We make special-purpose handling equipment and sell it through regional dealers. Their customers are small factories that load machine tools, pick parts and stack boxes by hand, often over two shifts, and cannot fill those jobs. They need a floor-mounted six-axis industrial robot arm. Dealers install and repair it on site with ordinary tools, so motors and wiring must be replaceable there, and an axis must be set back to its zero without a measuring machine.

The arm works indoors at 5 to 40 °C, in dust but not spray, and is shipped and stored down to -20 °C. Our separate control cabinet supplies 200 V servo drives and 24 V brakes. If the control fails, hard limits must hold the three main axes against their own drives. We expect to build 500 a year.

| Need | Target or limit |
|---|---|
| Payload | 6 kg, centre of mass up to 100 mm ahead of the tool face and 60 mm off its axis |
| Reach, first axis to wrist centre | 1,430 mm, to the nearest 10 mm |
| Turn about the vertical | at least 300° |
| Speed of the three main axes | at least 180°/s |
| Repeatability at the tool face | ±0.1 mm |
| Mass without cabinet | at most 170 kg |
| Position kept without mains power | 12 weeks |
| Tool interface | ISO 9409-1-50-4-M6 |
| Floor interface | four M16 anchors on a 260 mm square |
| Cost to make, without cabinet | at most €6,000 |

---

**What the load asks of each axis**

1. I take the payload as 60 N. Its centre can lie 89 + 100 = 189 mm ahead of the wrist centre and 60 mm off the tool axis, a lever of 198 mm. That is 11.9 N m on J4 or J5; the hand's own weight brings it to about 13. J6 sees 60 N × 0.06 m = 3.6 N m.

2. The worst pose for J2 is the arm stretched level. With estimated link masses, (30 × 0.3 + 15 × 0.7 + 8 × 1.1 + 2.5 × 1.3 + 6 × 1.47) × 9.81 is about 396 N m. J3 holds about 120 N m.

**Getting 1,430 mm from a light enough arm**

3. The shoulder stands 150 mm ahead of J1, the lower arm is 610 mm long, and the forearm runs 645 mm at an offset of 172 mm. Reach is 150 + 610 + √(645² + 172²) = 1,427.5 mm.

4. J3's motor and reducer sit at the elbow. A parallel linkage would move their 7.8 kg to the shoulder and save 7.8 × 9.81 × 0.61 = 47 N m, 12% of J2's load. It would add links and bearings and restrict the elbow, so it loses.

5. The lower arm is carried from one side. A yoke would need a second bearing at each end. The forearm comes back over J1's centre plane, which keeps the sideways moment on the reducer bearings small.

6. Base, turret and lower arm are ductile iron; the castings from the elbow outward are aluminium A356. An aluminium lower arm of the same shape would save perhaps 13 kg close to J2, about 10% of its moment, but would bend about 2.4 times as much. Further out, weight costs more torque, and the 170 kg limit also favours aluminium.

7. The forearm neck is 73 mm outside and 59 inside. About 50 N m there gives 50,000 / 21,900 = 2.3 MPa: stiffness and wire room set it, not strength.

**Drives: what is needed and what is there**

8. Bought reducers bring their own output bearings. J1 to J3 are cycloidal; J4 to J6 are strain-wave units, of which those in the wrist are only 70 and 62 mm across.

| Axis | Static need, N m | Rated / peak, N m | Speed, °/s | Motor |
|---|---|---|---|---|
| J1 | none from gravity | 460 / 1,225 | 200 | 1.5 kW |
| J2 | 396 | 412 / 1,029 | 200 | 1.5 kW |
| J3 | 120 | 167 / 412 | 200 | 750 W |
| J4 | 13 | 25 / 56 | 400 | 200 W |
| J5 | 13 | 18 / 51 | 356 | 100 W |
| J6 | 3.6 | 11 / 23 | 600 | 100 W |

   J2 has the least in hand, only 4% when held fully stretched; its peak leaves 633 N m to accelerate.

9. The J5 and J6 motors lie in the fork and drive through 1:1 toothed belts. Motors behind the elbow would need nested shafts down the forearm, to relieve J3 of only 1.24 kg × 9.81 × 0.54 m = 6.6 N m. J6 continues through a cross shaft and a mitre pair, so turning J5 also turns its train. The controller must correct for that.

**Turning without tearing the wires**

10. J1 and J4 are hollow, with the motor beside the axis. J1's tube has a 44 mm clear bore at its liners. An external loop round the base would make 300° of turn awkward. Gear pairs of 21:78 and 45:70 teeth bridge the offsets; their flanks run at 9 and 12 m/s, so they are bought hardened and ground.

11. The cost limit decides J2 and J3 the other way. Hollow drives there would each add a ground gear pair, a bearing and a seal. Instead each motor lies on its axis and carries the reducer's input gear, and the wires cross both joints in outside conduit.

12. Wires lie loose and greased through the hollow joints. J1 twists them 170° over runs of 447 and 503 mm, and J4 180° over 370 mm: about 340 to 490° a metre. All three harnesses are made and tested on the bench. Split glands and a 64 mm hand hole let them go in with their plugs on.

**Stopping when the control does not**

13. A 20 mm steel pin with a urethane ring stops J1 one degree past each end of its ±170°. Peak torque puts 1,225 / 0.1215 = 10.1 kN on it, 28.5 mm from the root of its 18 mm waist: 287,000 / 573 = 500 MPa. The 42CrMo4 yields at about 750 MPa. In a full-speed runaway the waist bends, and the pin is then driven out through a hatch in the base. Whether it stops the arm first isn't shown: the arm's energy has to be set against what pin and ring absorb, and the waist thickened if they fall short.

14. J3 stops on a 12 mm pin. 412 / 0.088 = 4.7 kN at about 9 mm gives roughly 250 MPa, or 320 when the forearm's 120 N m of weight pushes the same way. A stock unhardened dowel may yield at less than 320 MPa, so the pin is turned from the same 42CrMo4 as J1's, which yields at about 750 MPa and costs more than a stock dowel. What its seat in the aluminium housing bears needs a test. J2 has two urethane buffers that land on the turret. J4 to J6 rely on the controller.

**Keeping and restoring position**

15. Absolute encoders draw 60 µA each from a lithium cell on a small board. A 2.4 Ah cell gives 2.4 / 0.00036 = 6,700 h.  Notches for a 6 mm key, or 6 mm pin holes, restore each axis's zero.

**Making 500 a year**

- Structural castings and cast covers: sand cast, then milled. Dies would not pay at this volume. The shapes need 1.5° draft on main bodies, 2.5 mm machining stock, and openings that support the cores.
- Reducer seats: each bore and its face are cut in one set-up, so the output runs true.
- Shafts, wire sleeve, spacers, bearing housings, trunnion, pulleys, tube, liners, stop pins and tool flange: turned. The centre tube, wire sleeve and two shafts are ground for their seals.
- Plates and hatch: laser-cut sheet, drilled or tapped where needed. Tension bars are sawn. Gaskets are die-cut from 1 mm NBR. The battery board is etched and populated.
- Bought: motors, reducers, gears, belts, bearings, seals, buffers, glands, connectors and screws. J1 and J2 share a motor type, as do J5 and J6.

**Assembly and service**

1. Press the centre tube into the base; fit the J1 reducer under the turret; join them from below; lower in the J1 motor.
2. Fit the J2 reducer and motor, then the lower arm.
3. Build the elbow with J3 and J4 on the bench and bolt it to the arm.
4. Bolt the forearm tube to the elbow's roll shaft. Build the wrist on the bench, belts included, and bolt it to the tube.
5. Fit the board and connector box, draw in the harnesses, and close glands and clips.
6. Grease, set the zeros, close the covers and test the earth.

In service, the wrist covers expose both belts. J2's and J3's brakes are in their motors, so the arm must be propped before either comes out; a prop has still to be designed. The connector plate swings aside on its wire loops for the cell.

**Check against the brief**

- Payload: to be tested. Static torque is within the rating at every axis by calculation, but J2's 4% rests on estimated masses. These have to be worked out from the model, and the arm lightened or J2's reducer enlarged if they come out higher.
- Reach: met, 1,427.5 mm, which rounds to 1,430.
- Turn: met, 340° against 300°.
- Main-axis speed: 200°/s by ratio, at about 4,030 rpm on the motors. That is above their rated speed of about 3,000 rpm (1,500 W / 4.8 N m), so speed and heating under load are to be tested.
- Repeatability: to be tested. With the tool face stretched out to 1,517 mm, 0.1 mm is only 0.23 arcminutes at J1, against which the lost motion of its reducer and gears has to be worked out.
- Mass: about 150 kg by estimate; to be weighed.
- Position memory: 6,700 h calculated against 2,016; to be tested.
- Floor interface: met, four 18 mm holes for M16 on a 260 mm square.
- Tool interface: met. The four M6 threads on a 50 mm circle, the 6 mm dowel hole, the 31.5 mm recess and the standard's 63 mm outside diameter are there. J6's zero notch needs a rim of 74 mm, over which no tool made for 63 mm would fit, so only the back 6 mm of the rim are that wide.
- Hard limits: J1's and J3's pins hold at peak torque by calculation, but not yet against a runaway's energy; the seat of J3's pin and J2's buffers are to be tested.
- Site repair and zeroing: provided for; times to be tested.
- Temperature, with storage at -20 °C, and dust: to be tested. The J1 seam is a plain gap, so spray is excluded.
- Life over two shifts: not shown. It needs a duty cycle, and from that the lives of reducers, belts and wires.
- Cost: not costed; bought units, castings and labour must be priced against €6,000. Solid J2 and J3 drives, sand castings and shared motors serve it.

These weak spots stay open. The conduit bends tightly at J2's rear limit and at the elbow, and the wires twist hardest through J4, so both are wearing parts. Bends and twist must be compared with the makers' limits before release, and the runs lengthened where they exceed them. The turret has no lifting eye: it would lie below the centre of mass, and an arm slung there could tip over.

One need is missed: a safe way to move the arm. It must travel on brackets bolted to the base that take a truck's forks, far enough apart that the folded arm can't tip between them. The folded arm's centre of mass, the spacing of the forks and the load on the base's M6 bracket threads have to be worked out, and the lift tested, before release. The model has no such brackets.

design.py (build123d, millimetres) builds the pieces and their assembly, and ends with product, the parts list, where each made piece names the folder of its shop programs. Its other words: bodies: what moves as one, the first standing still; joins: how the copies of a body hold; joints: a tree, each at 0 in the pose drawn; stops: copies that meet at the end of a range; couples: gears, screws, belts and cables; order: each copy with the way it comes from, and how far; show: about six seconds of the product at work; stands: false if it is held, hung or bolted down; mounted: what a wall, door or bench holds; carries: the load of its use; yearly: how many are made in a year; spec: the ratings, loads, sizes and flows of such a product; drives: what moves each axis; tools: tool points with their payload; harnesses: wires and cables with their ends, holds and runs, cut to length. Part 1 of 4:

FILE: design.py
"""Six-axis handling arm: 6 kg payload, 1,430 mm reach."""
from collections import defaultdict
from functools import cache
from math import acos, asin, atan2, cos, degrees, hypot, pi, radians, sin, sqrt, tan
from typing import NamedTuple

from build123d import *


# ================================================================ sizes
# ---- axes
SHOULDER_X, SHOULDER_Z = 150, 365
ARM_LENGTH = 610
ELBOW_OFFSET = 172
FOREARM_LENGTH = 645
HAND_LENGTH = 89
ARM_LEAN = -27.5
PAYLOAD = 6
RANGES = {"J1": (-170, 170), "J2": (-90, 155), "J3": (-150, 83), "J4": (-180, 180), "J5": (-135, 135), "J6": (-360, 360)}  # the controller's, from each axis's zero
J1_OVERRUN, OVERRUN = 1, 2  # degrees from each end of the range to its buffer: at J1, and at J2 and J3

WORLD = Location()
ARM = Pos(SHOULDER_X, 0, SHOULDER_Z) * Rot(0, ARM_LEAN, 0)  # on J2, z along the lower arm
FOREARM = ARM * Pos(0, 0, ARM_LENGTH + ELBOW_OFFSET)  # above J3, x along J4
WRIST = FOREARM * Pos(FOREARM_LENGTH, 0, 0)  # the wrist centre

# ---- shop practice
DRAFT = 1.5
STOCK = 2.5  # machining stock on castings
PLAY, MILLED_PLAY = 0.04, 0.1  # off a turned and a milled spigot
TIGHT, SLIDING = 0.012, 0.01  # at a bearing seat: the ring that turns under the load is pressed, the other slides
LEAD = 0.5  # lead-in chamfers
GASKET_SHEET, GASKET = 1, 0.8  # as cut, and squeezed
O_GROOVES = {1: (1.4, 0.75), 1.5: (2.05, 1.15), 2: (2.7, 1.5)}  # by the O-ring's cord: width and depth of its groove
O_RING, O_GROOVE = 1.5, O_GROOVES[1.5]
PLUG_PITCH, PLUG_LENGTH = {8: 1, 10: 1, 12: 1.5}, {8: 8, 10: 8, 12: 10}
PLUG_TAPER, PLUG_PROUD = 1 / 16, 2.5  # a DIN 906 taper plug binds with so much left outside
PLUG_HEAD, SEALING_WASHER = (12, 3), (8.2, 11.5, 1)  # DIN 908 M8 x 1, and its copper ring
SERRATED_T = 1  # DIN 6798 washer, tightened
ZERO_KEY = 6  # the gauge key or pin by which an axis is zeroed
PITCH = {3: 0.5, 4: 0.7, 5: 0.8, 6: 1, 8: 1.25, 10: 1.5, 12: 1.75, 25: 1.5, 32: 1.5, 40: 1.5}
CLEAR = {3: 3.4, 4: 4.5, 5: 5.5, 6: 6.6, 8: 9, 10: 11, 16: 18}
HEAD = {3: (5.5, 2.5), 4: (7, 3), 5: (8.5, 4), 6: (10, 5), 8: (13, 6), 10: (16, 8)}  # ISO 4762: head, key

# ---- base and connector box
DRUM_R, DRUM_INSIDE, BASE_TOP = 143, 130, 126
DECK, SKIRT_INSIDE = (42, 64), 134.5
BASE_DOWELS, J1_DRAIN_ANGLE, J1_DRAIN_R = (12, 300), 100, 41  # diameter and circle
FOOT_PITCH, FOOT_SEAT, FOOT_FLAT = 260, 23, 156
# along a foot: distance from J1, half width, height, fullness
FOOT_ROWS = [(108, 80, 76, 0.4), (118, 71, 69, 0.4), (128, 62, 61, 0.42), (147, 45, 44, 0.58), (166, 35, 31, 0.8), (184, 31, 26, 0.9),
             (196, 28, 25, 0.9), (205, 21, 25, 0.9), (210, 13, 24, 0.9), (212, 6, 22, 0.9)]
PAD_X, PAD_W, PAD_H, PAD_OUT = 47, 22, 38, 147
HATCH_AT, HATCH, HATCH_PLATE, HATCH_SCREWS = (22, 143, 84), (52, 60), (76, 70), (64, 48)  # in the drum's far side, for the J1 stop pin
BOX_FRONT, BOX_DEPTH, BOX_W, BOX_H, BOX_Z, BOX_WALL = -168, 73, 250, 106, 59, 5
BOX_SCREWS = (204, 78)
PLATE_W, PLATE_H, PLATE_T, WINDOW = 226, 86, 4, (186, 60)
# heavy-duty bulkhead sockets for single-lever hoods: size, place on the plate, screws, rows of contacts
SOCKETS = {"Power": ("10B", (58, 0), (83, 32), 7), "Signal": ("6B", (-38, 0), (70, 32), 4)}
BOARD_W, BOARD_H, BOARD_T, BOARD_Y, BOARD_SCREWS, STANDOFF = 78, 48, 1.6, 68, (70, 36), 8
CELL_HOLDER_HOLES = [(-23.25, 6), (23.25, -6)]  # Keystone 2460
EARTH_AT = (-75, -70)

# ---- turret
TURRET_FOOT, TURRET_FLOOR, TURRET_WALL = 128, 165, 11
# up the turret: height, rear, front, near side, far side, fullness
TURRET_ROWS = [(TURRET_FOOT - 7, -140, 139, -140, 140, 0.56), (150, -139, 146, -138, 138, 0.56), (185, -134, 167, -126, 128, 0.57),
               (212, -119, 184, -112, 114, 0.6), (235, -82, 198, -99, 98, 0.62), (258, -36, 210, -84, 80, 0.65),
               (290, 12, 226, -64, 54, 0.74), (328, 48, 239, -46, 26, 0.8), (362, 62, 240, -40, 8, 0.8)]
SHOULDER_R, SHOULDER_FAR, J2_SEAT, J2_MOTOR_Y = 98, 20, -48, -8
J1_MOTOR_Z, J1_MOTOR_ANGLE = 196, 104
SIDE_PAD_Y = -143
LEDGE_Z = 188
HAND_HOLE_AT, HAND_HOLE, GLAND_PLATE_D, GLAND_PLATE_CIRCLE = (100, 116, 206), 64, 88, 76  # the plugs of J1 and J2 leave the turret here
# The conduit ends in a gland, on a plate over the opening under the ledge
WAY_OUT_AT, WAY_OUT, CONDUIT_PLATE, CONDUIT_PLATE_SCREWS = (-143, -3, 164.5), (42, 35), (70, 45, 6), (56, 28)
# A buffered pin under the turret meets a lug on the deck 1 degree past J1's range. It bears the drive's peak torque at 500 MPa.
# In a runaway its waist bends; it is then turned to the hatch, and driven out of its seat by its draw bolt.
J1_STOP_R, J1_STOP_ANGLE, J1_LUG_W, DRAW_BOLT_Z = 121.5, 149, 16, 186
STOP_PIN_D, STOP_PIN_WAIST, STOP_PIN_SEAT, STOP_PIN_NECK = 20, 18, 27, 23
RING_BUFFERS = {"J1": (14, 22, 20), "J3": (12, 24, 15)}  # urethane: bore, outside, length
CENTRE_TUBE = (60, 52, 44, 177)  # outside, bore, from, to
LINER_BARB, LINER_BARB_AT = 0.35, 7  # each liner's barb snaps into a groove of the tube: height, distance from the rim

# ---- lower arm
ARM_BACK, ARM_SEAT, ARM_PARTING, ARM_FLOOR, ARM_FACE, ARM_CROWN = -80, -86, -100, -104, -124, -146
ARM_WEB, ARM_WALL = 12, 6
HUB_R = (86, 72)
ARM_REAR_R, ARM_FRONT_R, CROWN_INSET = 2700, 690, 15
CROWN_SPAN = (186, 462)
POCKETS = [((0, 0), 66, (-35, 104), 35), ((0, ARM_LENGTH), 54, (-28, 538), 30)]  # the two circles of each teardrop
# The two urethane buffers of J2 sit on the arm's edges, and land on the turret's round and oblong boss.
BUFFER, BUFFER_GRIP, BUFFER_HOLES = (40, 25, 20), 5, [(-12, 0), (12, 0)]
BUFFER_SEATS = [Plane((x, -107.5, z), (0, 0, 1), (x, 0, 0)) for x, z in ((-92, 98), (59, 107))]  # rear, front
ARM_ZERO_PIN = (-48, 67)  # from J3

# ---- elbow and forearm
ELBOW_REAR, ELBOW_FRONT, EAR_FRONT = 50, 196, 173
ELBOW_NEAR, ELBOW_FAR, ELBOW_LOW, ELBOW_TOP, ELBOW_WALL = -65, 98, -28, 67, 6
ELBOW_HUB_R, J3_SEAT, J3_MOTOR_Y = 78, -52, -20
J3_STOP_R, J3_STOP_ANGLE, J3_STOP_Y, J3_STOP_PIN = 88, 2.5, -62, 40  # the buffered pin that swings between two lugs of the lower arm
ELBOW_COVER_H, CONDUIT_ENTRY = 25, (112, 33)
J3_GLAND_AT = (69, 0)
J4_MOTOR_X, J4_MOTOR_ANGLE, J4_SEAL_X, J4_FLOOR, J4_SEAT = 129, 17, 135, 143, 160
BELL_R, NECK_R, COLLAR_R, TUBE_WALL = 63, 36.5, 50, 6
TUBE_REAR, TUBE_FRONT = 207, 399
BELL_CIRCLE, BELL_SPIGOT, COLLAR_CIRCLE, COLLAR_SPIGOT = 108, 70, 86, 64
SCALLOP_X, SCALLOP_W, SCALLOP_FLOOR = 219, 42, 44.5

# ---- wrist
FORK_ROOT = TUBE_FRONT - FOREARM_LENGTH
FORK_REAR, FORK_TIP, FORK_H, FORK_W, FORK_GAP = -224, 58, 44, 58, 37.5
PRONG_SEAT, J5_CASE_Y, J5_ZERO_PIN = 44, 50, (41.5, 0)
COVER_LOW, COVER_HIGH, COVER_WALL, COVER_SEAT = 12, 21, 3.5, 5
TILT_W, TILT_R, NOSE_X = 35, 42, 72
TILT_RIB = (-6, 38, 16)  # from and to along J6, width
TILT_BORE, TILT_WEB, J6_SEAT = 35, 23, 46
FLANGE_D, FLANGE_RIM = 74, 12
TOOL_CIRCLE, TOOL_RECESS, TOOL_SCREW = 50, 31.5, 6  # holes and recess of ISO 9409-1-50-4-M6
TOOL_PILOT = (63, 6)  # its outside diameter, and how far back from the tool face that goes; the zero notch lies behind
MOTOR_PLATE_Y, MOTOR_PLATE, MOTOR_PLATE_SCREWS = 46.5, (46, 61, 4), (31, 51)
TENSION_BAR, TENSION_BAR_X, TENSION_SCREW = 8, -33.5, 20
BELT_PITCH, BELT_W, BELT_TEETH, PULLEY_TEETH = 3, 6, {"J5": 103, "J6": 133}, 30  # HTD 3M
PULLEY_D = PULLEY_TEETH * BELT_PITCH / pi - 0.76
PULLEY_Y, PULLEY_HUB, PULLEY_L, PULLEY_FLANGE = 61.5, 2.5, 10.5, 33
BELT_SPAN = {axis: (teeth - PULLEY_TEETH) * BELT_PITCH / 2 for axis, teeth in BELT_TEETH.items()}
SHAFT_D, SHAFT_COLLAR, SHAFT_END, SPACER_L, INNER_BEARING = 8, 10.5, 71.5, 11.5, 28.5
SEAL_TRACK, SEAL_CONE = 12, 1.5  # on the J5 and J6 input shafts; the cone leads the lip on
HUB_D, HUB_NOSE = 12.5, (9.8, 0.5)  # the nose bears on a bearing's inner ring only
TRUNNION_SCREWS, CAP_SCREW_R, CAP_FLAT = (43, 8), 41, 25.5
WASHER_T = 2.5  # pulley flange
GEAR_WASHER = (3.2, 12, 2)  # it spans the bore of a mitre gear, wave generator or bearing under the end screw

# ---- gears: module, teeth of pinion and wheel
J1_GEARS, J4_GEARS = (2, 21, 78), (1, 45, 70)
MITRE_MODULE, MITRE_TEETH, MITRE_FACE, MITRE_BACK, SHIM = 1.25, 24, 11, 22, 0.5
BACKLASH = 0.06  # of the module, off each gear; the spur gears run at 9 and 12 m/s, so their flanks are ground after hardening

# ---- sealed bearings and lip seals: bore, outside, width
BEARINGS = {"688": (8, 16, 5), "608": (8, 22, 7), "61706": (30, 37, 4), "61806": (30, 42, 7), "61810": (50, 65, 7), "61815": (75, 95, 10), "61817": (85, 110, 13)}
SEALS = {"J1": (60, 75, 8), "J2": (35, 47, 7), "J3": (30, 42, 7), "J4": (20, 30, 5), "J5": (SEAL_TRACK, 22, 5), "J6": (SEAL_TRACK, 19, 5)}
OUTPUT_RINGS, SLEEVE_RING = {"J1": 90, "J2": 40, "J3": 40, "J4": 32}, 20  # O-rings that keep the grease from the output screws and the wires
PILOT_CORDS = {50: 1, 70: 1, 74: 1, 110: 1.5, 160: 1.5, 182: 1.5}  # O-rings round the pilots of motors and reducers, each in a recess of the casting
J3_CASE_RING, J3_CASE_GAP = (114, 2), 0.3  # the screws leave no room round this pilot, so its ring lies in a groove behind the case
OUTLETS, OUTLET_RING = {"J2": (52, 215), "J3": (40, 215)}, 11  # grease leaves through the carrier and the arm's hub: radius, angle
J1_BEARING_Z = 155
FLOAT = 1  # behind the outer ring of a support bearing, which slides in its H7 seat
END_PLAY = 0.3  # of the J4 input between the shoulders of its two bearings
SNAP_RING, SNAP_GROOVE = (1.75, 1), (0.4, 1.1)  # depth and width
CONDUIT_D, CONDUIT_BORE, GUIDE_D = 25, 18, 30


class Servo(NamedTuple):
    """An AC servo with brake and encoder. Its flange face is z = 0 and its shaft points along z."""
    square: float
    corner: float
    length: float
    flange: float
    pilot: tuple  # diameter, height
    circle: float
    screw: int
    shaft: tuple  # diameter, length, height of its shoulder, end thread
    key: tuple  # width, from, length
    socket: tuple  # diameter, height, offset from the middle
    grams: int
    name: str


SERVO_1500 = Servo(130, 165, 152, 12, (110, 5), 145, 8, (22, 55, 8, 6), (6, 20, 32), (18, 10, 12), 7600, "AC servo 1.5 kW 200 V 7.5 A 4.8 N m")
SERVO_750 = Servo(80, 104, 135, 8, (70, 3), 90, 6, (19, 38, 5, 6), (6, 10, 25), (18, 10, 13), 3100, "AC servo 750 W 200 V 4.4 A 2.4 N m")
SERVO_200 = Servo(60, 80, 97, 7, (50, 3), 70, 5, (14, 25, 4, 4), (5, 8, 14), (0, 9, 0), 1300, "AC servo 200 W 200 V 1.6 A 0.64 N m, shaft ordered 25 long")
SERVO_100 = Servo(40, 54, 92, 5, (30, 2.5), 46, 4, (8, 25, 3.5, 3), (2, 18, 6), (0, 9, 0), 620, "AC servo 100 W 200 V 0.9 A 0.32 N m")
STATOR_SHARE, BRAKE_SHARE = 0.58, 0.82  # where along a servo the stator and the brake end


class Reducer(NamedTuple):
    """A bought reducer with its output bearing. Its seat is z = 0 and its output looks along z."""
    steps: list  # the case from the rear: diameter, from, to
    case_screws: tuple  # circle, count, first angle, size, height of the heads' seat
    output: tuple  # diameter, from, to, bore
    output_screws: list  # (radius, angle) of each
    screw: int
    input: list  # (r, z) of the input member
    grams: tuple  # case, output, input
    name: str


def clusters(*holes):
    return [(r, middle + a) for middle in (35, 155, 275) for r, a in holes]


def evenly(circle, count, start=0):
    return [(circle / 2, start + 360 * k / count) for k in range(count)]


REDUCERS = {
    "J1": Reducer([(182, -7, 0), (222, 0, 22), (182, 22, 58)], (202, 8, -J1_MOTOR_ANGLE - 22.5, 10, 22), (150, -7, 68, 80), evenly(118, 9), 10,
                  [(32, -37), (37.505, -37), (37.505, -27), (40, -27), (40, -24), (75, -24), (75, -7.5), (39.95, -7.5), (39.95, 22), (32, 22)],
                  (6200, 7100, 2500), "hollow cycloidal reducer 50C, 32.54:1, with centre gear"),
    "J2": Reducer([(160, -20, 0), (190, 0, 25), (158, 25, 30)], (175, 16, 12, 8, 16.5), (135, -20, 38, 36),
                  clusters((54, -17), (54, 0), (54, 17), (38, -24), (38, 0), (38, 24)), 8,
                  [(11, -32), (17.5, -32), (17.5, 20), (9, 20), (9, 31), (3.3, 31), (3.3, 16), (11, 16)], (3470, 5770, 260), "cycloidal reducer 40E, 121:1"),
    "J3": Reducer([(124, -16, 0), (146, 0, 16), (122, 16, 25)], (135, 16, 11, 6, 16), (105, -16, 34, 31), clusters((42, -18), (42, 0), (42, 18), (29, 0)), 6,
                  [(9.5, -27), (15, -27), (15, 11), (7, 11), (7, 27), (3.3, 27), (3.3, 7), (9.5, 7)], (1540, 3010, 150), "cycloidal reducer 20E, 121:1"),
    "J4": Reducer([(74, -4, 0), (92, 0, 8), (75, 8, 19)], (84, 6, J4_MOTOR_ANGLE + 30, 4, 8), (66, 9.5, 22, 22), evenly(50, 6), 5,
                  [(10.5, -24), (15.005, -24), (15.005, -17), (16.49, -17), (16.49, -8), (27, -8), (27, 0), (32.98, 0), (32.98, 9),
                   (16, 9), (16, 10), (15.005, 10), (15.005, 14), (10.5, 14)],
                  (320, 290, 320), "hollow strain wave reducer size 20, 50:1, with crossed roller and a journal at each end of its input"),
    "J5": Reducer([(70, 0, 28.5)], (63, 8, 22.5, 3, -7.5), (56, 9.5, 29.5, 16), evenly(47, 8, 22.5), 5,
                  [(4, 2), (27.98, 2), (27.98, 9), (4, 9)], (270, 290, 90), "short strain wave reducer size 20, 80:1, with crossed roller and output seal"),
    "J6": Reducer([(62, 0, 22)], (55, 8, 22.5, 3, 15), (46, 11.5, 26, 13), evenly(22, 6), 4,
                  [(4, 0), (4.9, 0), (4.9, 0.5), (6.25, 0.5), (6.25, 3), (22.98, 3), (22.98, 11), (4, 11)], (200, 165, 95), "short strain wave reducer size 17, 50:1, with crossed roller"),
}
J4_FRONT_BEARING = 10  # from the reducer's seat; it lies in the output, against a shoulder
J5_SPIGOT, J5_CASE_THREAD = 2.5, 10  # the J5 output centres in the tilt housing's bore; its case is tapped from the rear
DOWELS = {"J1": (59, 20, 8), "J2": (52, 335, 8), "J3": (40, 335, 8), "J4": (25, 30, 5), "J5": (23.5, 180, 5), "J6": (18.5, 0, 4)}  # radius, angle, diameter
DOWEL_LENGTHS = {8: (18, 10), 5: (12, 6), 4: (10, 5)}  # in all, and in the reducer
DOWEL_SLOTS = {8: (8.02, 10), 5: (5.02, 6), 4: (4.02, 5)}  # width (F7) and length


# ================================================================ modelling helpers
def side(y):
    """The plane across Y that faces -Y; its own x and y are X and Z."""
    return Plane.XZ.offset(-y)


def far_side(y):
    """The plane across Y that faces +Y; its own x and y are X and -Z."""
    return Plane((0, y, 0), (1, 0, 0), (0, 1, 0))


def top(z):
    return Plane.XY.offset(z)


def under(z):
    """Faces down; its own x and y are X and -Y."""
    return Plane((0, 0, z), (1, 0, 0), (0, 0, -1))


def front(x):
    """Faces +X; its own x and y are Y and Z."""
    return Plane.YZ.offset(x)


def rear(x):
    """Faces -X; its own x and y are Y and -Z."""
    return Plane((x, 0, 0), (0, 1, 0), (-1, 0, 0))


def polar(r, angle, at=(0, 0)):
    return at[0] + r * cos(radians(angle)), at[1] + r * sin(radians(angle))


def ring(circle, count, start=0, at=(0, 0)):
    return [polar(circle / 2, start + 360 * k / count, at) for k in range(count)]


def grid(w, h, at=(0, 0)):
    return [(at[0] + i * w / 2, at[1] + j * h / 2) for i, j in ((1, 1), (-1, 1), (-1, -1), (1, -1))]


def flipped(points):
    """The same points, seen from the other side of their plane."""
    return [(x, -y) for x, y in points]


def outline(points, radius=0):
    """A polygon with rounded corners."""
    if sum(a[0] * b[1] - a[1] * b[0] for a, b in zip(points, [*points[1:], points[0]])) < 0:
        points = points[::-1]
    with BuildSketch() as sketch:
        Polygon(*points, align=None)
        if radius:
            fillet(sketch.vertices(), radius)
    return sketch.face()


def oblong(x0, x1, y0, y1, radius=0):
    return outline([(x0, y0), (x1, y0), (x1, y1), (x0, y1)], radius)


def panel(w, h, radius, at=(0, 0)):
    return outline(grid(w, h, at), radius)


def disc(d, at=(0, 0)):
    return Pos(*at) * Face(Wire.make_circle(d / 2))


def teardrop(a, ra, b, rb):
    """Two circles and their tangents."""
    way, far = degrees(atan2(b[1] - a[1], b[0] - a[0])), hypot(b[0] - a[0], b[1] - a[1])
    turn = degrees(atan2(sqrt(far**2 - (ra - rb) ** 2), ra - rb))
    with BuildSketch() as sketch:
        with BuildLine():
            first = ThreePointArc(polar(ra, way + turn, a), polar(ra, way + 180, a), polar(ra, way - turn, a))
            second = ThreePointArc(polar(rb, way - turn, b), polar(rb, way, b), polar(rb, way + turn, b))
            Line(first @ 1, second @ 0)
            Line(second @ 1, first @ 0)
        make_face()
    return sketch.face()


def prism(plane, face, height, draft=0, edge=0):
    """A face drawn out from a plane, with draft and a rounded far edge."""
    way = plane.z_dir * (1 if height > 0 else -1)
    face = plane * face
    with BuildPart() as part:
        extrude(face if face.normal_at().dot(way) > 0 else -face, abs(height), taper=draft)
        if edge:
            fillet(part.faces().sort_by(Axis((0, 0, 0), way))[-1].edges(), edge)
    return part.part


def parted(plane, face, up, down, edge=0):
    """A body with draft to both sides of its parting plane."""
    with BuildPart() as part:
        add(prism(plane, face, up, DRAFT, edge))
        add(prism(plane, face, -down, DRAFT, edge))
    return part.part


def blend(solids, radius, where=bool):
    """Adds to the part that is being built, with a fillet where the two meet."""
    add(solids)
    fillet(edges(Select.NEW).filter_by(where), radius)


def keel(end, pull, size=70):
    """What is taken from an end face to give it draft to both sides of the parting."""
    fall = size * tan(radians(DRAFT))
    across = Plane(end.origin, pull, Vector(pull).cross(end.z_dir))
    return prism(across.offset(-size), outline([(-size, -fall), (0, 0), (size, -fall), (size, 30), (-size, 30)]), 2 * size)


def spun(points, radius=0, plane=Plane.XY):
    """A profile of (r, z) revolved about a plane's normal."""
    with BuildPart() as part:
        revolve(plane.location * (Plane.XZ * outline(points, radius)), Axis(plane.origin, plane.z_dir))
    return part.part


def oval(x0, x1, y0, y1, full):
    """A section that is widest at y = 0. Fullness 0.55 gives an ellipse, 0.9 nearly a rectangle; y0 = 0 gives a flat bottom."""
    middle = (x0 + x1) / 2
    with BuildSketch() as sketch:
        with BuildLine():
            for y in (y0, y1):
                if not y:
                    Line((x0, 0), (x1, 0))
                    continue
                for x, inward in ((x0, 1), (x1, -1)):
                    lean = inward * abs(y) * full * tan(radians(DRAFT))
                    Bezier((x, 0), (x + lean, y * full), (middle + (x - middle) * full, y), (middle, y))
        make_face()
    return sketch.face()


def lofted(sections, ruled=False):
    with BuildPart() as part:
        loft(sections, ruled=ruled)
    return part.part


def chamfered(points, size=LEAD):
    """A profile of (r, z) with its square outside corners broken."""
    turns = list(zip([points[-1], *points], points, [*points[1:], points[0]]))
    sense = sum(b[0] * c[1] - b[1] * c[0] for _, b, c in turns)
    broken = []
    for a, b, c in turns:
        before, after = Vector(a) - Vector(b), Vector(c) - Vector(b)
        outside = after.cross(before).Z * sense > 0 and abs(before.dot(after)) < 1e-9
        if outside and b[0] and min(before.length, after.length) > 2.3 * size:
            broken += [(b[0] + way.X * size, b[1] + way.Y * size) for way in (before.normalized(), after.normalized())]
        else:
            broken.append(b)
    return broken


class Turned(NamedTuple):
    """A turned body as steps of (diameter, from, to), outside and inside, both in rising z."""
    outside: list
    inside: list = []
    lead: float = LEAD
    grooves: list = []  # in the bore, for a snap ring or a barb

    @property
    def profile(self):
        inside = self.inside or [(0, self.outside[0][1], self.outside[-1][2])]
        outer, inner = ([(d / 2, z) for d, *span in steps for z in span] for steps in (self.outside, inside))
        return chamfered(outer + inner[::-1], self.lead)

    @property
    def section(self):
        return Plane.XZ * outline(self.profile)


# ---- machined features: each is cut from its plane downward, and the programs are written from the same lists
class Facing(NamedTuple):
    """Clears a rounded rectangle down to the plane, from `above`, and leaves a spigot of (diameter, height)."""
    name: str
    plane: Plane
    span: tuple
    above: float = 8
    corner: float = 25
    spigot: tuple = ()
    fillet: float = 0

    def solids(self):
        cleared = prism(self.plane.offset(self.above), oblong(*self.span, self.corner), -self.above, edge=self.fillet)
        if self.spigot:
            r, h = self.spigot[0] / 2, self.spigot[1]
            cleared -= spun([(0, -1), (r, -1), (r, h - LEAD), (r - LEAD, h), (0, h)], plane=self.plane)
        return [cleared]


def sunk(feature, profile):
    tool = spun(profile)
    return [feature.plane.location * Pos(*point) * tool for point in feature.at]


class Seat(NamedTuple):
    """A bore, counterbore or spot face with a flat floor. One that fits is H7 and has a lead-in."""
    name: str
    plane: Plane
    d: float
    depth: float
    at: list = [(0, 0)]
    above: float = 1
    fit: bool = False
    lead: float = LEAD

    def solids(self):
        r = self.d / 2
        mouth = [(r, -self.lead), (r + self.lead, 0), (r, 0)] if self.fit else []
        return sunk(self, [(0, -self.depth), (r, -self.depth), *mouth, (r, self.above), (0, self.above)])


class Groove(NamedTuple):
    """A groove for an O-ring in a face."""
    name: str
    plane: Plane
    bore: float
    width: float
    depth: float

    def solids(self):
        return [prism(self.plane.offset(-self.depth), disc(self.bore + 2 * self.width) - disc(self.bore), self.depth + 1)]


class Slot(NamedTuple):
    """A blind slot with round ends, along its plane's x."""
    name: str
    plane: Plane
    width: float
    length: float
    depth: float

    def solids(self):
        return [prism(self.plane.offset(-self.depth), key_outline(self.width, self.length), self.depth + 1)]


class Drilled(NamedTuple):
    name: str
    plane: Plane
    d: float
    depth: float
    at: list = [(0, 0)]
    above: float = 1
    reamed: bool = False
    jig: bool = False  # drilled in a jig, not on the mill

    def solids(self):
        r = self.d / 2
        core, deep = (r - 0.1, self.depth + 1) if self.reamed else (r, self.depth)
        step = [(core, -self.depth), (r, -self.depth)] if self.reamed else []
        return sunk(self, [(0, -deep - drill_point(2 * core)), (core, -deep), *step, (r, self.above), (0, self.above)])


class Tapped(NamedTuple):
    name: str
    plane: Plane
    d: int
    depth: float
    at: list = [(0, 0)]
    above: float = 1
    drilled: float = 0  # if other than three pitches past the thread
    jig: bool = False

    @property
    def pitch(self):
        return PITCH[self.d]

    @property
    def core(self):
        return round(self.d - self.pitch + 0.01, 1)

    @property
    def deep(self):
        return self.drilled or self.depth + 3 * self.pitch

    def solids(self):
        r, core = self.d / 2, self.core / 2
        return sunk(self, [(0, -self.deep - drill_point(self.core)), (core, -self.deep), (core, -self.depth), (r, -self.depth), (r, self.above), (0, self.above)])


class Port(Tapped):
    """A hole with the fine thread of a grease plug."""

    @property
    def pitch(self):
        return PLUG_PITCH[self.d]


class LineBored(Seat):
    """A roughed bore that the boring bar finishes to H7 through the bore in line with it."""


def zero_notch(face, r, turn, depth=4):
    """One of two notches across a joint: a gauge key enters both when the axis is at its zero."""
    floor = Plane(face.origin, face.x_dir.rotate(Axis((0, 0, 0), face.z_dir), turn), face.z_dir).offset(-depth)
    return Facing("zero notch", floor, (r, r + 14, -ZERO_KEY / 2, ZERO_KEY / 2), depth + 1, corner=2)


def dowel_slot(axis, face):
    """The radial slot for a reducer's dowel, in the face that lies on its output: the pilot alone centres the output, and the dowel only clocks it."""
    d = DOWELS[axis][2]
    length, held = DOWEL_LENGTHS[d]
    middle = on(face, *flipped(dowel_hole(axis))[0]).origin
    return Slot(f"{axis} dowel slot", Plane(middle, middle - face.origin, face.z_dir), *DOWEL_SLOTS[d], length - held + 0.5)


def ring_recess(axis, face):
    """The recess for the O-ring under a reducer's output; the grease presses the ring against its wall."""
    return Seat(f"{axis} O-ring recess", face, OUTPUT_RINGS[axis] + 2 * O_RING, O_GROOVE[1])


def sealed_pilot(name, face, d, depth):
    """The pilot bore of a motor or reducer, behind a recess for its O-ring, which the unit's flat flange closes."""
    width, sunk_by = O_GROOVES[PILOT_CORDS[d]]
    return [Seat(f"{name} pilot", face.offset(-sunk_by), d, depth - sunk_by, above=sunk_by + 1, fit=True, lead=0.3),
            Seat(f"{name} O-ring recess", face, d + 2 * width, sunk_by)]


def drill_point(d):
    return d / 2 / tan(radians(59)) if d <= 25 else 0


def machine(features):
    """Cuts the features from the part that is being built: faces, then seats, then holes."""
    faces = [feature.solids() for feature in features if isinstance(feature, Facing)]
    rest = [[solid for feature in features if isinstance(feature, kind) for solid in feature.solids()] for kind in (Seat, Groove | Slot | Drilled | Tapped)]
    for solids in filter(None, faces + rest):
        add(solids, mode=Mode.SUBTRACT)


class Clip(NamedTuple):
    """A DIN 3016 P-clip: the bundle's diameter, the screw, the bundle's middle and way, and the normal of its seat."""
    d: float
    screw: int
    centre: tuple
    along: tuple
    up: tuple

    @property
    def plane(self):
        return Plane(self.centre, Vector(self.up).cross(Vector(self.along)), self.along)

    @property
    def seat(self):
        plane, r = self.plane, self.d / 2 + CLIP_T
        return Plane(plane.from_local_coords((r + self.screw + 1, -r, 0)), plane.x_dir, plane.y_dir)

    def hole(self, depth=10):
        return Tapped("clip screw", self.seat, self.screw, depth, jig=True)


# ================================================================ places that several pieces share
CLIP_T = 1.2
TRUNK_D, WRIST_BUNDLE_D = 14, 7
WRIST_CLIP_Y = WRIST_BUNDLE_D / 2 + CLIP_T
BASE_CLIP = Clip(TRUNK_D, 5, (-108, 0, DECK[0] - TRUNK_D / 2 - CLIP_T), (1, 0, 0), (0, 0, -1))
SIDE_CLIP = Clip(GUIDE_D, 5, (14, SIDE_PAD_Y - GUIDE_D / 2 - CLIP_T, 200), (-1, 0, -1), (0, -1, 0))  # the conduit slides in it
SHOULDER_CLIP = Clip(CONDUIT_D, 5, (-28, -121, 116), (0.15, 0.25, 1), (0, -1, 0))
ELBOW_CLIP = Clip(CONDUIT_D, 5, (-23, -121, 531), (0.25, -0.3, 1), (0, -1, 0))
ROLL_CLIP = Clip(WRIST_BUNDLE_D, 4, (98, -28, 8), (0, 1, -0.5), (-1, 0, 0))
FORK_CLIP = Clip(WRIST_BUNDLE_D, 4, (-207, 0, 0), (-1, 0, 0), (0, -1, 0))


def centre_distance(gears):
    return gears[0] * (gears[1] + gears[2]) / 2


J1_MOTOR_AT = polar(centre_distance(J1_GEARS), J1_MOTOR_ANGLE)
J4_MOTOR_AT = polar(centre_distance(J4_GEARS), J4_MOTOR_ANGLE)


def on(plane, x, y):
    return Plane(plane.from_local_coords((x, y, 0)), plane.x_dir, plane.z_dir)


def behind(plane, depth=0):
    """The plane that lies so far behind this one and faces the other way."""
    return Plane(plane.origin - plane.z_dir * depth, plane.x_dir, -plane.z_dir)


# the seat of each reducer and the flange of each motor, in the frame of the link that carries it
SEATS = {"J1": under(TURRET_FOOT), "J2": on(side(J2_SEAT), SHOULDER_X, SHOULDER_Z), "J3": on(side(J3_SEAT), 0, -ELBOW_OFFSET),
         "J4": front(J4_SEAT), "J5": side(J5_CASE_Y), "J6": front(J6_SEAT + 4)}
MOTORS = {"J1": (SERVO_1500, Plane((*J1_MOTOR_AT, J1_MOTOR_Z), (-1, 0, 0), (0, 0, -1))),
          "J2": (SERVO_1500, Plane((SHOULDER_X, J2_MOTOR_Y, SHOULDER_Z), (-1, 0, 0), (0, -1, 0))),
          "J3": (SERVO_750, on(side(J3_MOTOR_Y), 0, -ELBOW_OFFSET)),
          "J4": (SERVO_200, Plane((J4_MOTOR_X, *J4_MOTOR_AT), (0, 0, 1), (1, 0, 0))),
          "J5": (SERVO_100, Plane((-BELT_SPAN["J5"], MOTOR_PLATE_Y, 0), (-1, 0, 0), (0, 1, 0))),
          "J6": (SERVO_100, Plane((-BELT_SPAN["J6"], -MOTOR_PLATE_Y, 0), (-1, 0, 0), (0, -1, 0)))}


def case_holes(axis):
    return ring(*REDUCERS[axis].case_screws[:3])


def output_holes(axis):
    return [polar(*hole) for hole in REDUCERS[axis].output_screws]


def dowel_hole(axis):
    return [polar(*DOWELS[axis][:2])]


def motor_holes(servo):
    return ring(servo.circle, 2 if servo is SERVO_100 else 4, 45)


CARRIER_Z = TURRET_FOOT - REDUCERS["J1"].output[2]
BOX_FACE = on(rear(BOX_FRONT), 0, -BOX_Z)
HATCH_FACE, HAND_HOLE_FACE = (Plane(place, (1, 0, 0), (0, 1, 0)) for place in (HATCH_AT, HAND_HOLE_AT))
WAY_OUT_FACE = Plane(WAY_OUT_AT, (0, 1, 0), (-1, 0, 0))
HATCH_HOLES, GLAND_PLATE_HOLES, CONDUIT_PLATE_HOLES = grid(*HATCH_SCREWS), ring(GLAND_PLATE_CIRCLE, 4), grid(*CONDUIT_PLATE_SCREWS)
J1_STOP_AT = polar(J1_STOP_R, J1_STOP_ANGLE)
BOARD_FACE = Plane((BOX_FRONT, BOARD_Y, BOX_Z), (0, 0, 1), (-1, 0, 0))
PLATE_HOLES = [(x, y) for x in (-84, -28, 28, 84) for y in (-37, 37)]
ELBOW_COVER_HOLES = grid(106, 68, (115, 21))
REAR_COVER_HOLES = grid(127, 75, (24.5, -19.5))
WRIST_COVER_HOLES = [(x, sign * z) for x, z in ((-208, 35), (-132, 36.5), (-49, 36.5), (29, 35)) for sign in (1, -1)]
BELL_HOLES = [polar(BELL_CIRCLE / 2, middle + off) for middle in range(0, 360, 90) for off in (-6.5, 6.5)]
COLLAR_HOLES = ring(COLLAR_CIRCLE, 8, 22.5)
BELL_DOWEL, COLLAR_DOWEL = [polar(BELL_CIRCLE / 2, 45)], [polar(COLLAR_CIRCLE / 2, 0)]
J3_STOP_AT = polar(J3_STOP_R, J3_STOP_ANGLE, (0, -ELBOW_OFFSET))
J5_OUTPUT_Y = J5_CASE_Y - REDUCERS["J5"].output[2]
J5_SCREWS, J5_SCREW_SEAT = output_holes("J5")[1:-1], side(J5_OUTPUT_Y - 32)  # the J6 shaft lies before the other two
CAP_HOLES = [polar(CAP_SCREW_R, angle) for angle in (30, 150, 210, 330)]
# Grease goes in at one side of each gear room and out at the other: J1 by the drain in the base, J2 and J3 by the arm's hubs,
# J4 by the top and J5 across its bearing cap; that of J6 goes in at the flange, and out with that of the mitre gears, behind the tilt housing.
GREASE_PORTS = {"J1": [Plane((*polar(138, J1_MOTOR_ANGLE - 45), 145), z_dir=(*polar(1, J1_MOTOR_ANGLE - 45), 0)), on(far_side(138), J1_MOTOR_AT[0], -160)],
                "J2": [on(behind(MOTORS["J2"][1]), -74, 0)],
                "J3": [on(behind(MOTORS["J3"][1]), -48, 0)],
                "J4": [on(far_side(ELBOW_FAR), 146, -J4_MOTOR_AT[1]), on(top(ELBOW_TOP + 1), 149, 5)],
                "J6": [on(top(TILT_R - 0.5), 24, 0), on(rear(-32), 4, 0)]}
J1_DRAIN = Plane((*polar(DRUM_R - 3, J1_DRAIN_ANGLE), 50.5), z_dir=(*polar(1, J1_DRAIN_ANGLE), 0))


# ================================================================ castings: outer body with its stock, less the cored room, less the machined features
MOTOR_BAYS = {"J2": 170, "J3": 112}


def motor_bay(axis):
    return prism(behind(MOTORS[axis][1], STOCK), disc(MOTOR_BAYS[axis] + 1), 95, -1)


def motor_seat(axis):
    """The spot face, pilot bore and tapped holes for a motor."""
    servo, flange = MOTORS[axis]
    face, thread = behind(flange), 1.25 * servo.screw + 2.5
    spot_face = [Seat(f"{axis} motor face", face, MOTOR_BAYS[axis], 0, above=4)] if axis in MOTOR_BAYS else []
    return [*spot_face, *sealed_pilot(f"{axis} motor", face, servo.pilot[0], servo.pilot[1] + 1),
            Tapped(f"{axis} motor screws", face, servo.screw, thread, motor_holes(servo), drilled=thread + 1.6 * PITCH[servo.screw], jig=axis == "J3")]


def reducer_seat(axis, thread):
    """The pilot bore, tapped holes and input seal's seat for the J2 or J3 reducer."""
    reducer, seal, (servo, flange) = REDUCERS[axis], SEALS[axis], MOTORS[axis]
    pilot, back, _ = reducer.steps[0]
    floor = SEATS[axis].offset(back - 2)
    wall = (floor.origin - flange.origin).length - servo.pilot[1] - 1
    if pilot in PILOT_CORDS:
        bore = sealed_pilot(f"{axis} reducer", SEATS[axis], pilot, 2 - back)
    else:
        shoulder, (width, depth) = SEATS[axis].offset(back - J3_CASE_GAP), O_GROOVES[J3_CASE_RING[1]]
        bore = [Seat(f"{axis} reducer pilot", SEATS[axis], pilot, J3_CASE_GAP - back, fit=True),
                Seat(f"room behind the {axis} carrier", shoulder, reducer.output[0] + 4, 2 - J3_CASE_GAP),
                Groove(f"{axis} reducer O-ring groove", shoulder, J3_CASE_RING[0], width, depth - J3_CASE_GAP)]
    return [*bore,
            Tapped(f"{axis} reducer screws", SEATS[axis], reducer.case_screws[3], thread, case_holes(axis)),
            Seat(f"{axis} seal seat", floor, *seal[1:], fit=True),
            Seat(f"{axis} input passage", floor, seal[1] - 5, wall + 2),
            *(Port("grease port", port, 8, wall + servo.pilot[1] + 4, jig=True) for port in GREASE_PORTS[axis])]


# ---- base
def off_floor(edge):
    return edge.center().Z > 0


@cache
def base_skin():
    foot = lofted([front(r) * oval(-w, w, 0, h + STOCK, full) for r, w, h, full in FOOT_ROWS])
    floor = top(-STOCK)
    neck = [(BOX_FRONT - STOCK - 3, BOX_W / 2 + 2), (BOX_FRONT + 5, BOX_W / 2 + 2), (-120, 92), (-90, 92)]
    with BuildPart() as skin:
        add(prism(floor, disc(2 * DRUM_R), BASE_TOP + 2 * STOCK, DRAFT))
        blend([Pos(0, 0, -STOCK) * Rot(0, 0, turn) * foot for turn in range(45, 360, 90)], 6, off_floor)
        blend(prism(floor, outline(neck + flipped(neck)[::-1], 7), BOX_Z + BOX_H / 2 + STOCK, DRAFT, 2), 4, off_floor)
        for x in (-PAD_X, PAD_X):  # pads for the transport brackets
            blend(prism(floor, oblong(x - PAD_W / 2, x + PAD_W / 2, -PAD_OUT - 1, PAD_OUT + 1, 5), PAD_H + STOCK, DRAFT, 3), 3, off_floor)
        blend(prism(floor, oblong(120, PAD_OUT + 4, -15, 15, 5), PAD_H + 6, DRAFT, 3), 3, off_floor)  # locating pad
        x, y, z = HATCH_AT
        add(prism(floor, panel(HATCH_PLATE[0] + 6, 26, 3, (x, y - 8)), z + HATCH_PLATE[1] / 2 + 1 + STOCK, 1, 1.5))  # pad of the hatch
    return skin.part


def j1_stop_lug():
    """Opposite the pin. Its plinth passes under the pin's end, and its head outside the reducer's screws."""
    buffer_top = TURRET_FOOT - STOP_PIN_NECK
    with BuildPart() as lug:
        for inner, width, height in ((99, 2 * J1_LUG_W, buffer_top - RING_BUFFERS["J1"][2] - 4), (112.5, J1_LUG_W, buffer_top - 1)):
            add(prism(top(DECK[1]), Rot(0, 0, J1_STOP_ANGLE) * oblong(-145, -inner, -width / 2, width / 2, 3), height - DECK[1], edge=1.5))
    return lug.part


@cache
def base_room():
    low, high = DECK
    neck = [(BOX_FRONT + 14, 88), (-128, 80), (-142, 30)]
    with BuildPart() as room:
        add(prism(top(BASE_TOP + 25), disc(2 * SKIRT_INSIDE), high + STOCK - BASE_TOP - 25, edge=6))
        add(j1_stop_lug(), mode=Mode.SUBTRACT)
        add(prism(HATCH_FACE.offset(25), panel(*HATCH, 8), -66))  # the hatch, and the dip in the deck that the pin drops into
        add(prism(top(-25), disc(2 * DRUM_INSIDE), low + 25, edge=6))
        add(prism(top(low - 1), disc(CENTRE_TUBE[0] - 2 * STOCK), 30))
        add(prism(top(-25), outline(neck + flipped(neck)[::-1], 4), 125))
        add(prism(front(BOX_FRONT - 30), oblong(-42, 42, 10, 84, 10), 50))  # window to the connector box
        add(prism(front(BOX_FRONT), oblong(-36, 36, 11, low - 0.5, 8), 60))
    return room.part


BASE_CUTS = [
    Facing("feet", under(0), (-200, 190, -185, 185)),
    Seat("carrier screw seats", under(DECK[0] + 4), 18, 0, output_holes("J1"), above=6),
    Drilled("locating dowels", under(0), BASE_DOWELS[0], 14, ring(BASE_DOWELS[1], 2, 45), reamed=True),
    *(Facing("locating flat", on(under(FOOT_SEAT + 5), *place), span, above=FOOT_SEAT + 6, corner=10) for along in (-FOOT_PITCH / 2, FOOT_PITCH / 2)
      for place, span in (((along, FOOT_FLAT), (-45, 45, 0, 21)), ((FOOT_FLAT, along), (0, 21, -45, 45)))),
    Facing("rim", top(BASE_TOP), (-165, 165, -165, 165)),
    zero_notch(top(BASE_TOP), SKIRT_INSIDE - 4, 180),
    Seat("deck", top(DECK[1]), 190, 0, above=4),
    Seat("carrier pilot", top(DECK[1]), REDUCERS["J1"].output[0], DECK[1] - CARRIER_Z, fit=True),
    ring_recess("J1", top(CARRIER_Z)),
    Seat("centre tube seat", top(CARRIER_Z - O_GROOVE[1]), CENTRE_TUBE[0], 19, fit=True),
    Drilled("carrier screws", top(CARRIER_Z), CLEAR[10], 16, flipped(output_holes("J1"))),
    dowel_slot("J1", top(CARRIER_Z)),
    Drilled("grease way", top(CARRIER_Z), 6.5, 9, [polar(J1_DRAIN_R, J1_DRAIN_ANGLE)], jig=True),
    Port("grease drain", J1_DRAIN, 12, 16, above=3, drilled=DRUM_R - 1.5 - J1_DRAIN_R, jig=True),
    Seat("anchor seats", top(FOOT_SEAT), 36, 0, grid(FOOT_PITCH, FOOT_PITCH), above=14),
    Drilled("anchor holes, M16", top(FOOT_SEAT), CLEAR[16], FOOT_SEAT + 1, grid(FOOT_PITCH, FOOT_PITCH), jig=True),
    Facing("box face", BOX_FACE, (-150, 150, -75, 70)),
    Tapped("box screws", BOX_FACE, 6, 12, grid(*BOX_SCREWS)),
    Tapped("earth screw", rear(BOX_FRONT), 5, 9, [EARTH_AT]),
    Tapped("board standoffs", BOARD_FACE, 3, 7, grid(*BOARD_SCREWS)),
    Facing("hatch face", on(top(HATCH_AT[2] - HATCH_PLATE[1] / 2 - 1), *HATCH_AT[:2]), (-52, 52, 0, 21), above=HATCH_PLATE[1] + 5, corner=10),
    Tapped("hatch screws", HATCH_FACE, 4, 11, HATCH_HOLES, jig=True),
    *(Tapped("transport brackets", face, 6, 9, [(x, sign * z) for x in (-PAD_X, PAD_X) for z in (8, 27)], above=2, jig=True)
      for face, sign in ((side(-PAD_OUT), 1), (far_side(PAD_OUT), -1))),
    BASE_CLIP.hole(),
]


def make_base():
    with BuildPart() as base:
        add(base_skin())
        add(base_room(), mode=Mode.SUBTRACT)
        machine(BASE_CUTS)
    return base.part


# ---- connector box: its joint face is z = 0
@cache
def connector_box_skin():
    return prism(top(-STOCK), oblong(-BOX_W / 2, BOX_W / 2, -BOX_H / 2, BOX_H / 2, 11), BOX_DEPTH + 2 * STOCK, DRAFT, 7)


@cache
def connector_box_room():
    w, h = BOX_W / 2 - BOX_WALL, BOX_H / 2 - BOX_WALL
    with BuildPart() as room:
        add(prism(top(-20), oblong(-w, w, -h, h, 7), BOX_DEPTH + 12, DRAFT, 3))
        for x, y in grid(*BOX_SCREWS):  # corner posts
            add(prism(top(-21), teardrop((x, y), 9, (x * 1.17, y * 1.25), 14), BOX_DEPTH + 21), mode=Mode.SUBTRACT)
        add(prism(top(BOX_DEPTH - 9), oblong(-WINDOW[0] / 2, WINDOW[0] / 2, -WINDOW[1] / 2, WINDOW[1] / 2, 10), 30, 2))
    return room.part


BOX_SEAT = 20
CONNECTOR_BOX_CUTS = [
    Facing("joint face", under(0), (-150, 150, -75, 75)),
    Drilled("box screws", under(0), CLEAR[6], BOX_SEAT + 1, grid(*BOX_SCREWS)),
    Facing("plate face", top(BOX_DEPTH), (-150, 150, -70, 70)),
    Seat("counterbores", top(BOX_DEPTH), 11, BOX_DEPTH - BOX_SEAT, grid(*BOX_SCREWS)),
    Tapped("plate screws", top(BOX_DEPTH), 4, 10, PLATE_HOLES),
]


def make_connector_box():
    with BuildPart() as box:
        add(connector_box_skin())
        add(connector_box_room(), mode=Mode.SUBTRACT)
        machine(CONNECTOR_BOX_CUTS)
    return box.part


# ---- turret
def landing(seat, angle):
    """What a J2 buffer takes from the boss that it meets at this angle, so that it lands on a flat."""
    x, _, z = seat.origin
    room = oblong(*sorted((x, x + seat.z_dir.X * BUFFER[2])), z - BUFFER[0] / 2 - 6, z + BUFFER[0] / 2 + 6, 3)
    return prism(side(seat.origin.Y + BUFFER[1] / 2 + 1), Pos(SHOULDER_X, SHOULDER_Z) * Rot(0, 0, -angle) * room, 40, -DRAFT)

@cache
def turret_skin():
    axis, (x, y), shelf = (SHOULDER_X, SHOULDER_Z), J1_MOTOR_AT, J1_MOTOR_Z + STOCK
    with BuildPart() as skin:
        loft([top(z) * oval(*row) for z, *row in TURRET_ROWS])
        blend(prism(side(-70), outline([(-82, 130), (57, 130), (57, 194), (14, 194), (-82, 160)], 10), STOCK - 70 - SIDE_PAD_Y, DRAFT, 3), 4)  # side pad
        blend(prism(side(-60), teardrop((85, 201), 18, (108, 229), 18), 60, 4, 2), 4)  # oblong boss
        blend(prism(side(-60), disc(32, (63, 240)), 58, 3, 2), 4)  # round boss
        blend(prism(side(-60), teardrop((-62, 195), 10, (-46, 212), 10), 47, 3, 2), 3)  # boss on the rear slope
        blend(parted(side(0), oblong(-174, -110, LEDGE_Z - STOCK, LEDGE_Z + 11, 4), 26, 36, 2), 4)  # ledge over the conduit
        (face, across, level), (width, height, _) = WAY_OUT_AT, CONDUIT_PLATE
        add(parted(side(0), oblong(face - STOCK - 1, -112, level - height / 2 - 2, LEDGE_Z - 0.2, 2), width / 2 + 1 - across, width / 2 + 1 + across, 1))  # pad of the conduit plate
        blend(parted(side(0), oblong(125, 157, 132, 158, 4), 12, 12, 2), 3)  # front lug
        add(prism(side(-50), outline([(80, 266), (109, 269), (115, 250), (88, 250)], 5), 69, DRAFT, 2))  # J2 stop block
        add([landing(seat, end + over) for seat, end, over in zip(BUFFER_SEATS, RANGES["J2"], (-OVERRUN, OVERRUN))], mode=Mode.SUBTRACT)
        add(prism(far_side(24), oblong(-200, 56, -420, -shelf + 1, 8), 130, -DRAFT), mode=Mode.SUBTRACT)  # bay of the J1 motor
        add(prism(far_side(SHOULDER_FAR - 6), disc(168, flipped([axis])[0]), 90, -4), mode=Mode.SUBTRACT)  # bay of the J2 motor
        add(prism(side(J2_SEAT - 1), disc(2 * SHOULDER_R + 4, axis), 70, -10), mode=Mode.SUBTRACT)  # room for the arm's hub
        add(prism(side(0), disc(2 * SHOULDER_R, axis), STOCK - J2_SEAT, DRAFT))
        add(prism(side(0), disc(2 * SHOULDER_R, axis), -SHOULDER_FAR, DRAFT, 9))
        add(prism(side(0), oblong(x - 73, x + 73, TURRET_FOOT + 1, shelf + 4, 9), -y - 68, DRAFT, 3))  # motor shelf
        add(prism(far_side(138), oblong(x - 38, x + 38, -180, -143, 8), 40, -3), mode=Mode.SUBTRACT)
        add(prism(HAND_HOLE_FACE.offset(STOCK), disc(GLAND_PLATE_D + 1), -78, -1))  # collar of the hand hole
        add(prism(side(J2_SEAT + 22 - STOCK), disc(152, axis), 30, -3), mode=Mode.SUBTRACT)
        add(keel(under(TURRET_FOOT - STOCK - 3), (0, 1, 0), 160), mode=Mode.SUBTRACT)
    return skin.part


@cache
def turret_room():
    wall, axis = TURRET_WALL, (SHOULDER_X, SHOULDER_Z)
    rows = [(TURRET_FLOOR, -126, 141, -122, 122, 0.56), (185, -122, 154, -114, 116, 0.57), (205, -111, 166, -103, 105, 0.6),
            (226, -74, 179, -92, 91, 0.62), (248, -30, 192, -78, 74, 0.65), (280, 18, 206, -57, 48, 0.72)]
    gears = [(0, 95), (80, 95), (80, J1_BEARING_Z - STOCK), (34, J1_BEARING_Z - STOCK), (28, 172), (28, 190), (0, 190)]
    with BuildPart() as room:
        loft([top(z) * oval(*row) for z, *row in rows])
        add(prism(far_side(24 - wall + 3), oblong(-200, 56 + wall, -420, -100, 8), 160), mode=Mode.SUBTRACT)
        add(prism(side(-150), disc(2 * SHOULDER_R + 2 * wall + 8, axis), -300), mode=Mode.SUBTRACT)
        add(prism(top(TURRET_FLOOR - 1), disc(124), 14, 35), mode=Mode.SUBTRACT)  # boss of the centre bearing
        add(spun(gears))
        (_, across, level), (width, height) = WAY_OUT_AT, WAY_OUT
        low, high = level - height / 2, level + height / 2
        add(prism(side(across + width / 2), outline([(-205, low), (-128, low), (-98, low + 10), (-60, 190), (-85, 205), (-122, high), (-205, high)], 5), width))
        add(prism(HAND_HOLE_FACE.offset(30), disc(HAND_HOLE), -100))
    return room.part


J1_SEAL_Z = J1_BEARING_Z + BEARINGS["61815"][2] + FLOAT
TURRET_CUTS = [
    Facing("foot", SEATS["J1"], (-165, 170, -175, 165), above=20),
    *sealed_pilot("J1 reducer", SEATS["J1"], REDUCERS["J1"].steps[0][0], 8),
    Seat("gear room", SEATS["J1"], 166, J1_BEARING_Z - TURRET_FOOT),
    Seat("centre bearing seat", under(J1_BEARING_Z), BEARINGS["61815"][1], BEARINGS["61815"][2] + FLOAT, fit=True),
    Seat("centre seal seat", under(J1_SEAL_Z), SEALS["J1"][1], SEALS["J1"][2], fit=True),
    Seat("centre tube passage", under(J1_SEAL_Z), CENTRE_TUBE[0] + 3, 18),
    Tapped("J1 reducer screws", SEATS["J1"], 10, 16, case_holes("J1")),
    Seat("J1 stop pin", SEATS["J1"], STOP_PIN_D, STOP_PIN_SEAT, flipped([J1_STOP_AT]), fit=True),
    zero_notch(SEATS["J1"], SKIRT_INSIDE - 2, 180),
    Facing("conduit plate seat", under(LEDGE_Z), (-190, WAY_OUT_AT[0], -50, 52), above=50, corner=10),
    Seat("J1 motor face, corners", behind(MOTORS["J1"][1]), 48, 0, grid(92, 92) + grid(92, 48) + grid(48, 92), above=8),
    Seat("J1 motor face", behind(MOTORS["J1"][1]), 132, 0, above=8),
    *motor_seat("J1"),
    Seat("pinion room", behind(MOTORS["J1"][1]), 50, 62),
    Seat("draw bolt seat", top(DRAW_BOLT_Z), 22, 0, [J1_STOP_AT], above=18),
    Drilled("draw bolt", top(DRAW_BOLT_Z), CLEAR[8], DRAW_BOLT_Z - TURRET_FOOT - STOP_PIN_SEAT + 1, [J1_STOP_AT], jig=True),
    Seat("J2 reducer face", SEATS["J2"], 2 * SHOULDER_R, 0, above=4),
    zero_notch(SEATS["J2"], SHOULDER_R - 8, 180),
    Facing("side pad", side(SIDE_PAD_Y), (-105, 80, 112, 212)),
    Tapped("user holes", side(SIDE_PAD_Y), 6, 10, [(42, 168), (42, 143), (11, 161), (-39, 143), (-7, 161)]),
    *motor_seat("J2"),
    *reducer_seat("J2", 21),
    Seat("gland plate seat", HAND_HOLE_FACE, GLAND_PLATE_D + 3, 0, above=8),
    Tapped("gland plate screws", HAND_HOLE_FACE, 4, 9, GLAND_PLATE_HOLES, jig=True),
    Port("grease port", GREASE_PORTS["J1"][0], 8, 11, above=6, drilled=58, jig=True),
    Port("grease port", GREASE_PORTS["J1"][1], 8, 11, drilled=20, jig=True),
    Tapped("conduit plate screws", WAY_OUT_FACE, 4, 9, CONDUIT_PLATE_HOLES, jig=True),
    SIDE_CLIP.hole(),
]


def make_turret():
    with BuildPart() as turret:
        add(turret_skin())
        add([turret_room(), motor_bay("J2")], mode=Mode.SUBTRACT)
        machine(TURRET_CUTS)
    return turret.part


# ---- lower arm
def arm_outline(inset=0):
    """The two hubs, joined by a full arc behind and a hollow one in front."""
    hubs = Vector(0, 0), Vector(0, ARM_LENGTH)

    def flank(radius, sign):
        a, b = (radius + sign * r for r in HUB_R)
        z = (a * a - b * b + ARM_LENGTH**2) / (2 * ARM_LENGTH)
        centre = Vector(sqrt(a * a - z * z), z)
        return [centre + (p - centre).normalized() * (radius + sign * inset) for p in (hubs[0], hubs[1] / 2, hubs[1])]

    back, ahead = flank(ARM_REAR_R, -1), flank(ARM_FRONT_R, 1)
    with BuildSketch() as sketch:
        with BuildLine():
            ThreePointArc(*ahead)
            ThreePointArc(ahead[2], (0, ARM_LENGTH + HUB_R[1] - inset), back[2])
            ThreePointArc(*back[::-1])
            ThreePointArc(back[0], (0, inset - HUB_R[0]), ahead[0])
        make_face()
    return sketch.face()


def crown_profile(wall=0):
    """The raised cable channel seen from the front: level in the middle, and falling to both hubs."""
    low, high = CROWN_SPAN
    panel = [] if wall else [(ARM_CROWN, low), (ARM_CROWN, high)]
    points = [(ARM_FACE + 3, -30), (ARM_CROWN + 3, 120), (ARM_CROWN + 1.5, low - 1), *panel,
              (ARM_CROWN + 1.5, high + 1), (ARM_CROWN + 3, 520), (ARM_FACE + 3, ARM_LENGTH + 30)]
    points = [(y + wall, z) for y, z in points] + [(ARM_BACK - 1.5 * wall, z) for z in (ARM_LENGTH + 30, -30)]
    return prism(front(-120), outline(points), 240)


def elbow_lug(end, sense):
    """The lug on the arm's back that the J3 buffer meets, square, past this end of the range."""
    face = J3_STOP_ANGLE - end + sense * (OVERRUN + degrees(asin(RING_BUFFERS["J3"][1] / 2 / J3_STOP_R)))
    corners = [polar(J3_STOP_R + out, face + sense * turn, (0, ARM_LENGTH)) for out, turn in ((-12, 0), (7, 0), (4, 16), (-12, 24))]
    return prism(side(ARM_BACK - 2), outline(corners, 3), ARM_BACK - J3_STOP_Y, DRAFT, 1.5)


@cache
def lower_arm_skin():
    parting = side(ARM_PARTING)
    with BuildPart() as skin:
        add(parted(parting, arm_outline(), ARM_PARTING - ARM_FACE, ARM_BACK - ARM_PARTING, 5))
        blend(prism(side(ARM_FACE + 6), arm_outline(CROWN_INSET - 1), ARM_FACE + 7 - ARM_CROWN, 6, 6), 8)
        add(prism(side(ARM_FACE), arm_outline(), 30) - crown_profile(), mode=Mode.SUBTRACT)
        for seat in BUFFER_SEATS:
            (x, _, z), out = seat.origin, seat.z_dir.X
            add(parted(parting, oblong(*sorted((x - 18 * out, x + 5 * out)), z - BUFFER[0] / 2 - 2, z + BUFFER[0] / 2 + 2, 3), 21, 7, 2))
        add(parted(parting, outline([(-64, 632), (-53, 686), (-16, 672)], 7), 20, 12, 2))  # ear behind the elbow hub
        add(parted(parting, outline([(-50, 628), (-92, 641), (-94, 611), (-76, 586), (-50, 586)], 4), 3, ARM_BACK - ARM_PARTING - 0.5))  # foot of the rear lug
        add([elbow_lug(*stop) for stop in zip(RANGES["J3"], (1, -1))])
    return skin.part


@cache
def lower_arm_room():
    with BuildPart() as room:
        add(prism(side(ARM_BACK), arm_outline(CROWN_INSET + ARM_WALL + 2), 70))  # cable channel
        add(crown_profile(ARM_WALL), mode=Mode.INTERSECT)
        add(prism(side(ARM_BACK), oblong(-120, 120, 128, 519), 80), mode=Mode.INTERSECT)
        for pocket in POCKETS:
            add(prism(side(ARM_CROWN - 20), teardrop(*pocket), ARM_CROWN - 20 - ARM_FLOOR, edge=3))
        for clip in (SHOULDER_CLIP, ELBOW_CLIP):  # slanted seats
            add(prism(clip.seat, oblong(-28, 8, -8, 8, 3), -18), mode=Mode.SUBTRACT)
    return room.part


def arm_hub(axis, z):
    reducer, face, back = REDUCERS[axis], on(side(ARM_SEAT - ARM_WEB), 0, z), on(far_side(ARM_BACK - 2), 0, -z)
    outlet = [polar(*OUTLETS[axis])]
    return [Seat(f"{axis} hub face", back, reducer.output[0] + 14, 0, above=3),
            Seat(f"{axis} carrier pilot", back, reducer.output[0], ARM_BACK - 2 - ARM_SEAT, fit=True),
            ring_recess(axis, behind(face, ARM_WEB)),
            dowel_slot(axis, behind(face, ARM_WEB)),
            Seat(f"{axis} outlet O-ring recess", behind(face, ARM_WEB), OUTLET_RING + 2 * O_RING, O_GROOVE[1], flipped(outlet)),
            Port(f"{axis} grease outlet", on(side(ARM_FLOOR), 0, z), 8, 10, outlet, drilled=ARM_SEAT - ARM_FLOOR + 1),
            Seat(f"{axis} counterbores", face, HEAD[reducer.screw][0] + 1, 0, output_holes(axis), above=8),
            Drilled(f"{axis} carrier screws", face, CLEAR[reducer.screw], ARM_WEB + 1, output_holes(axis))]
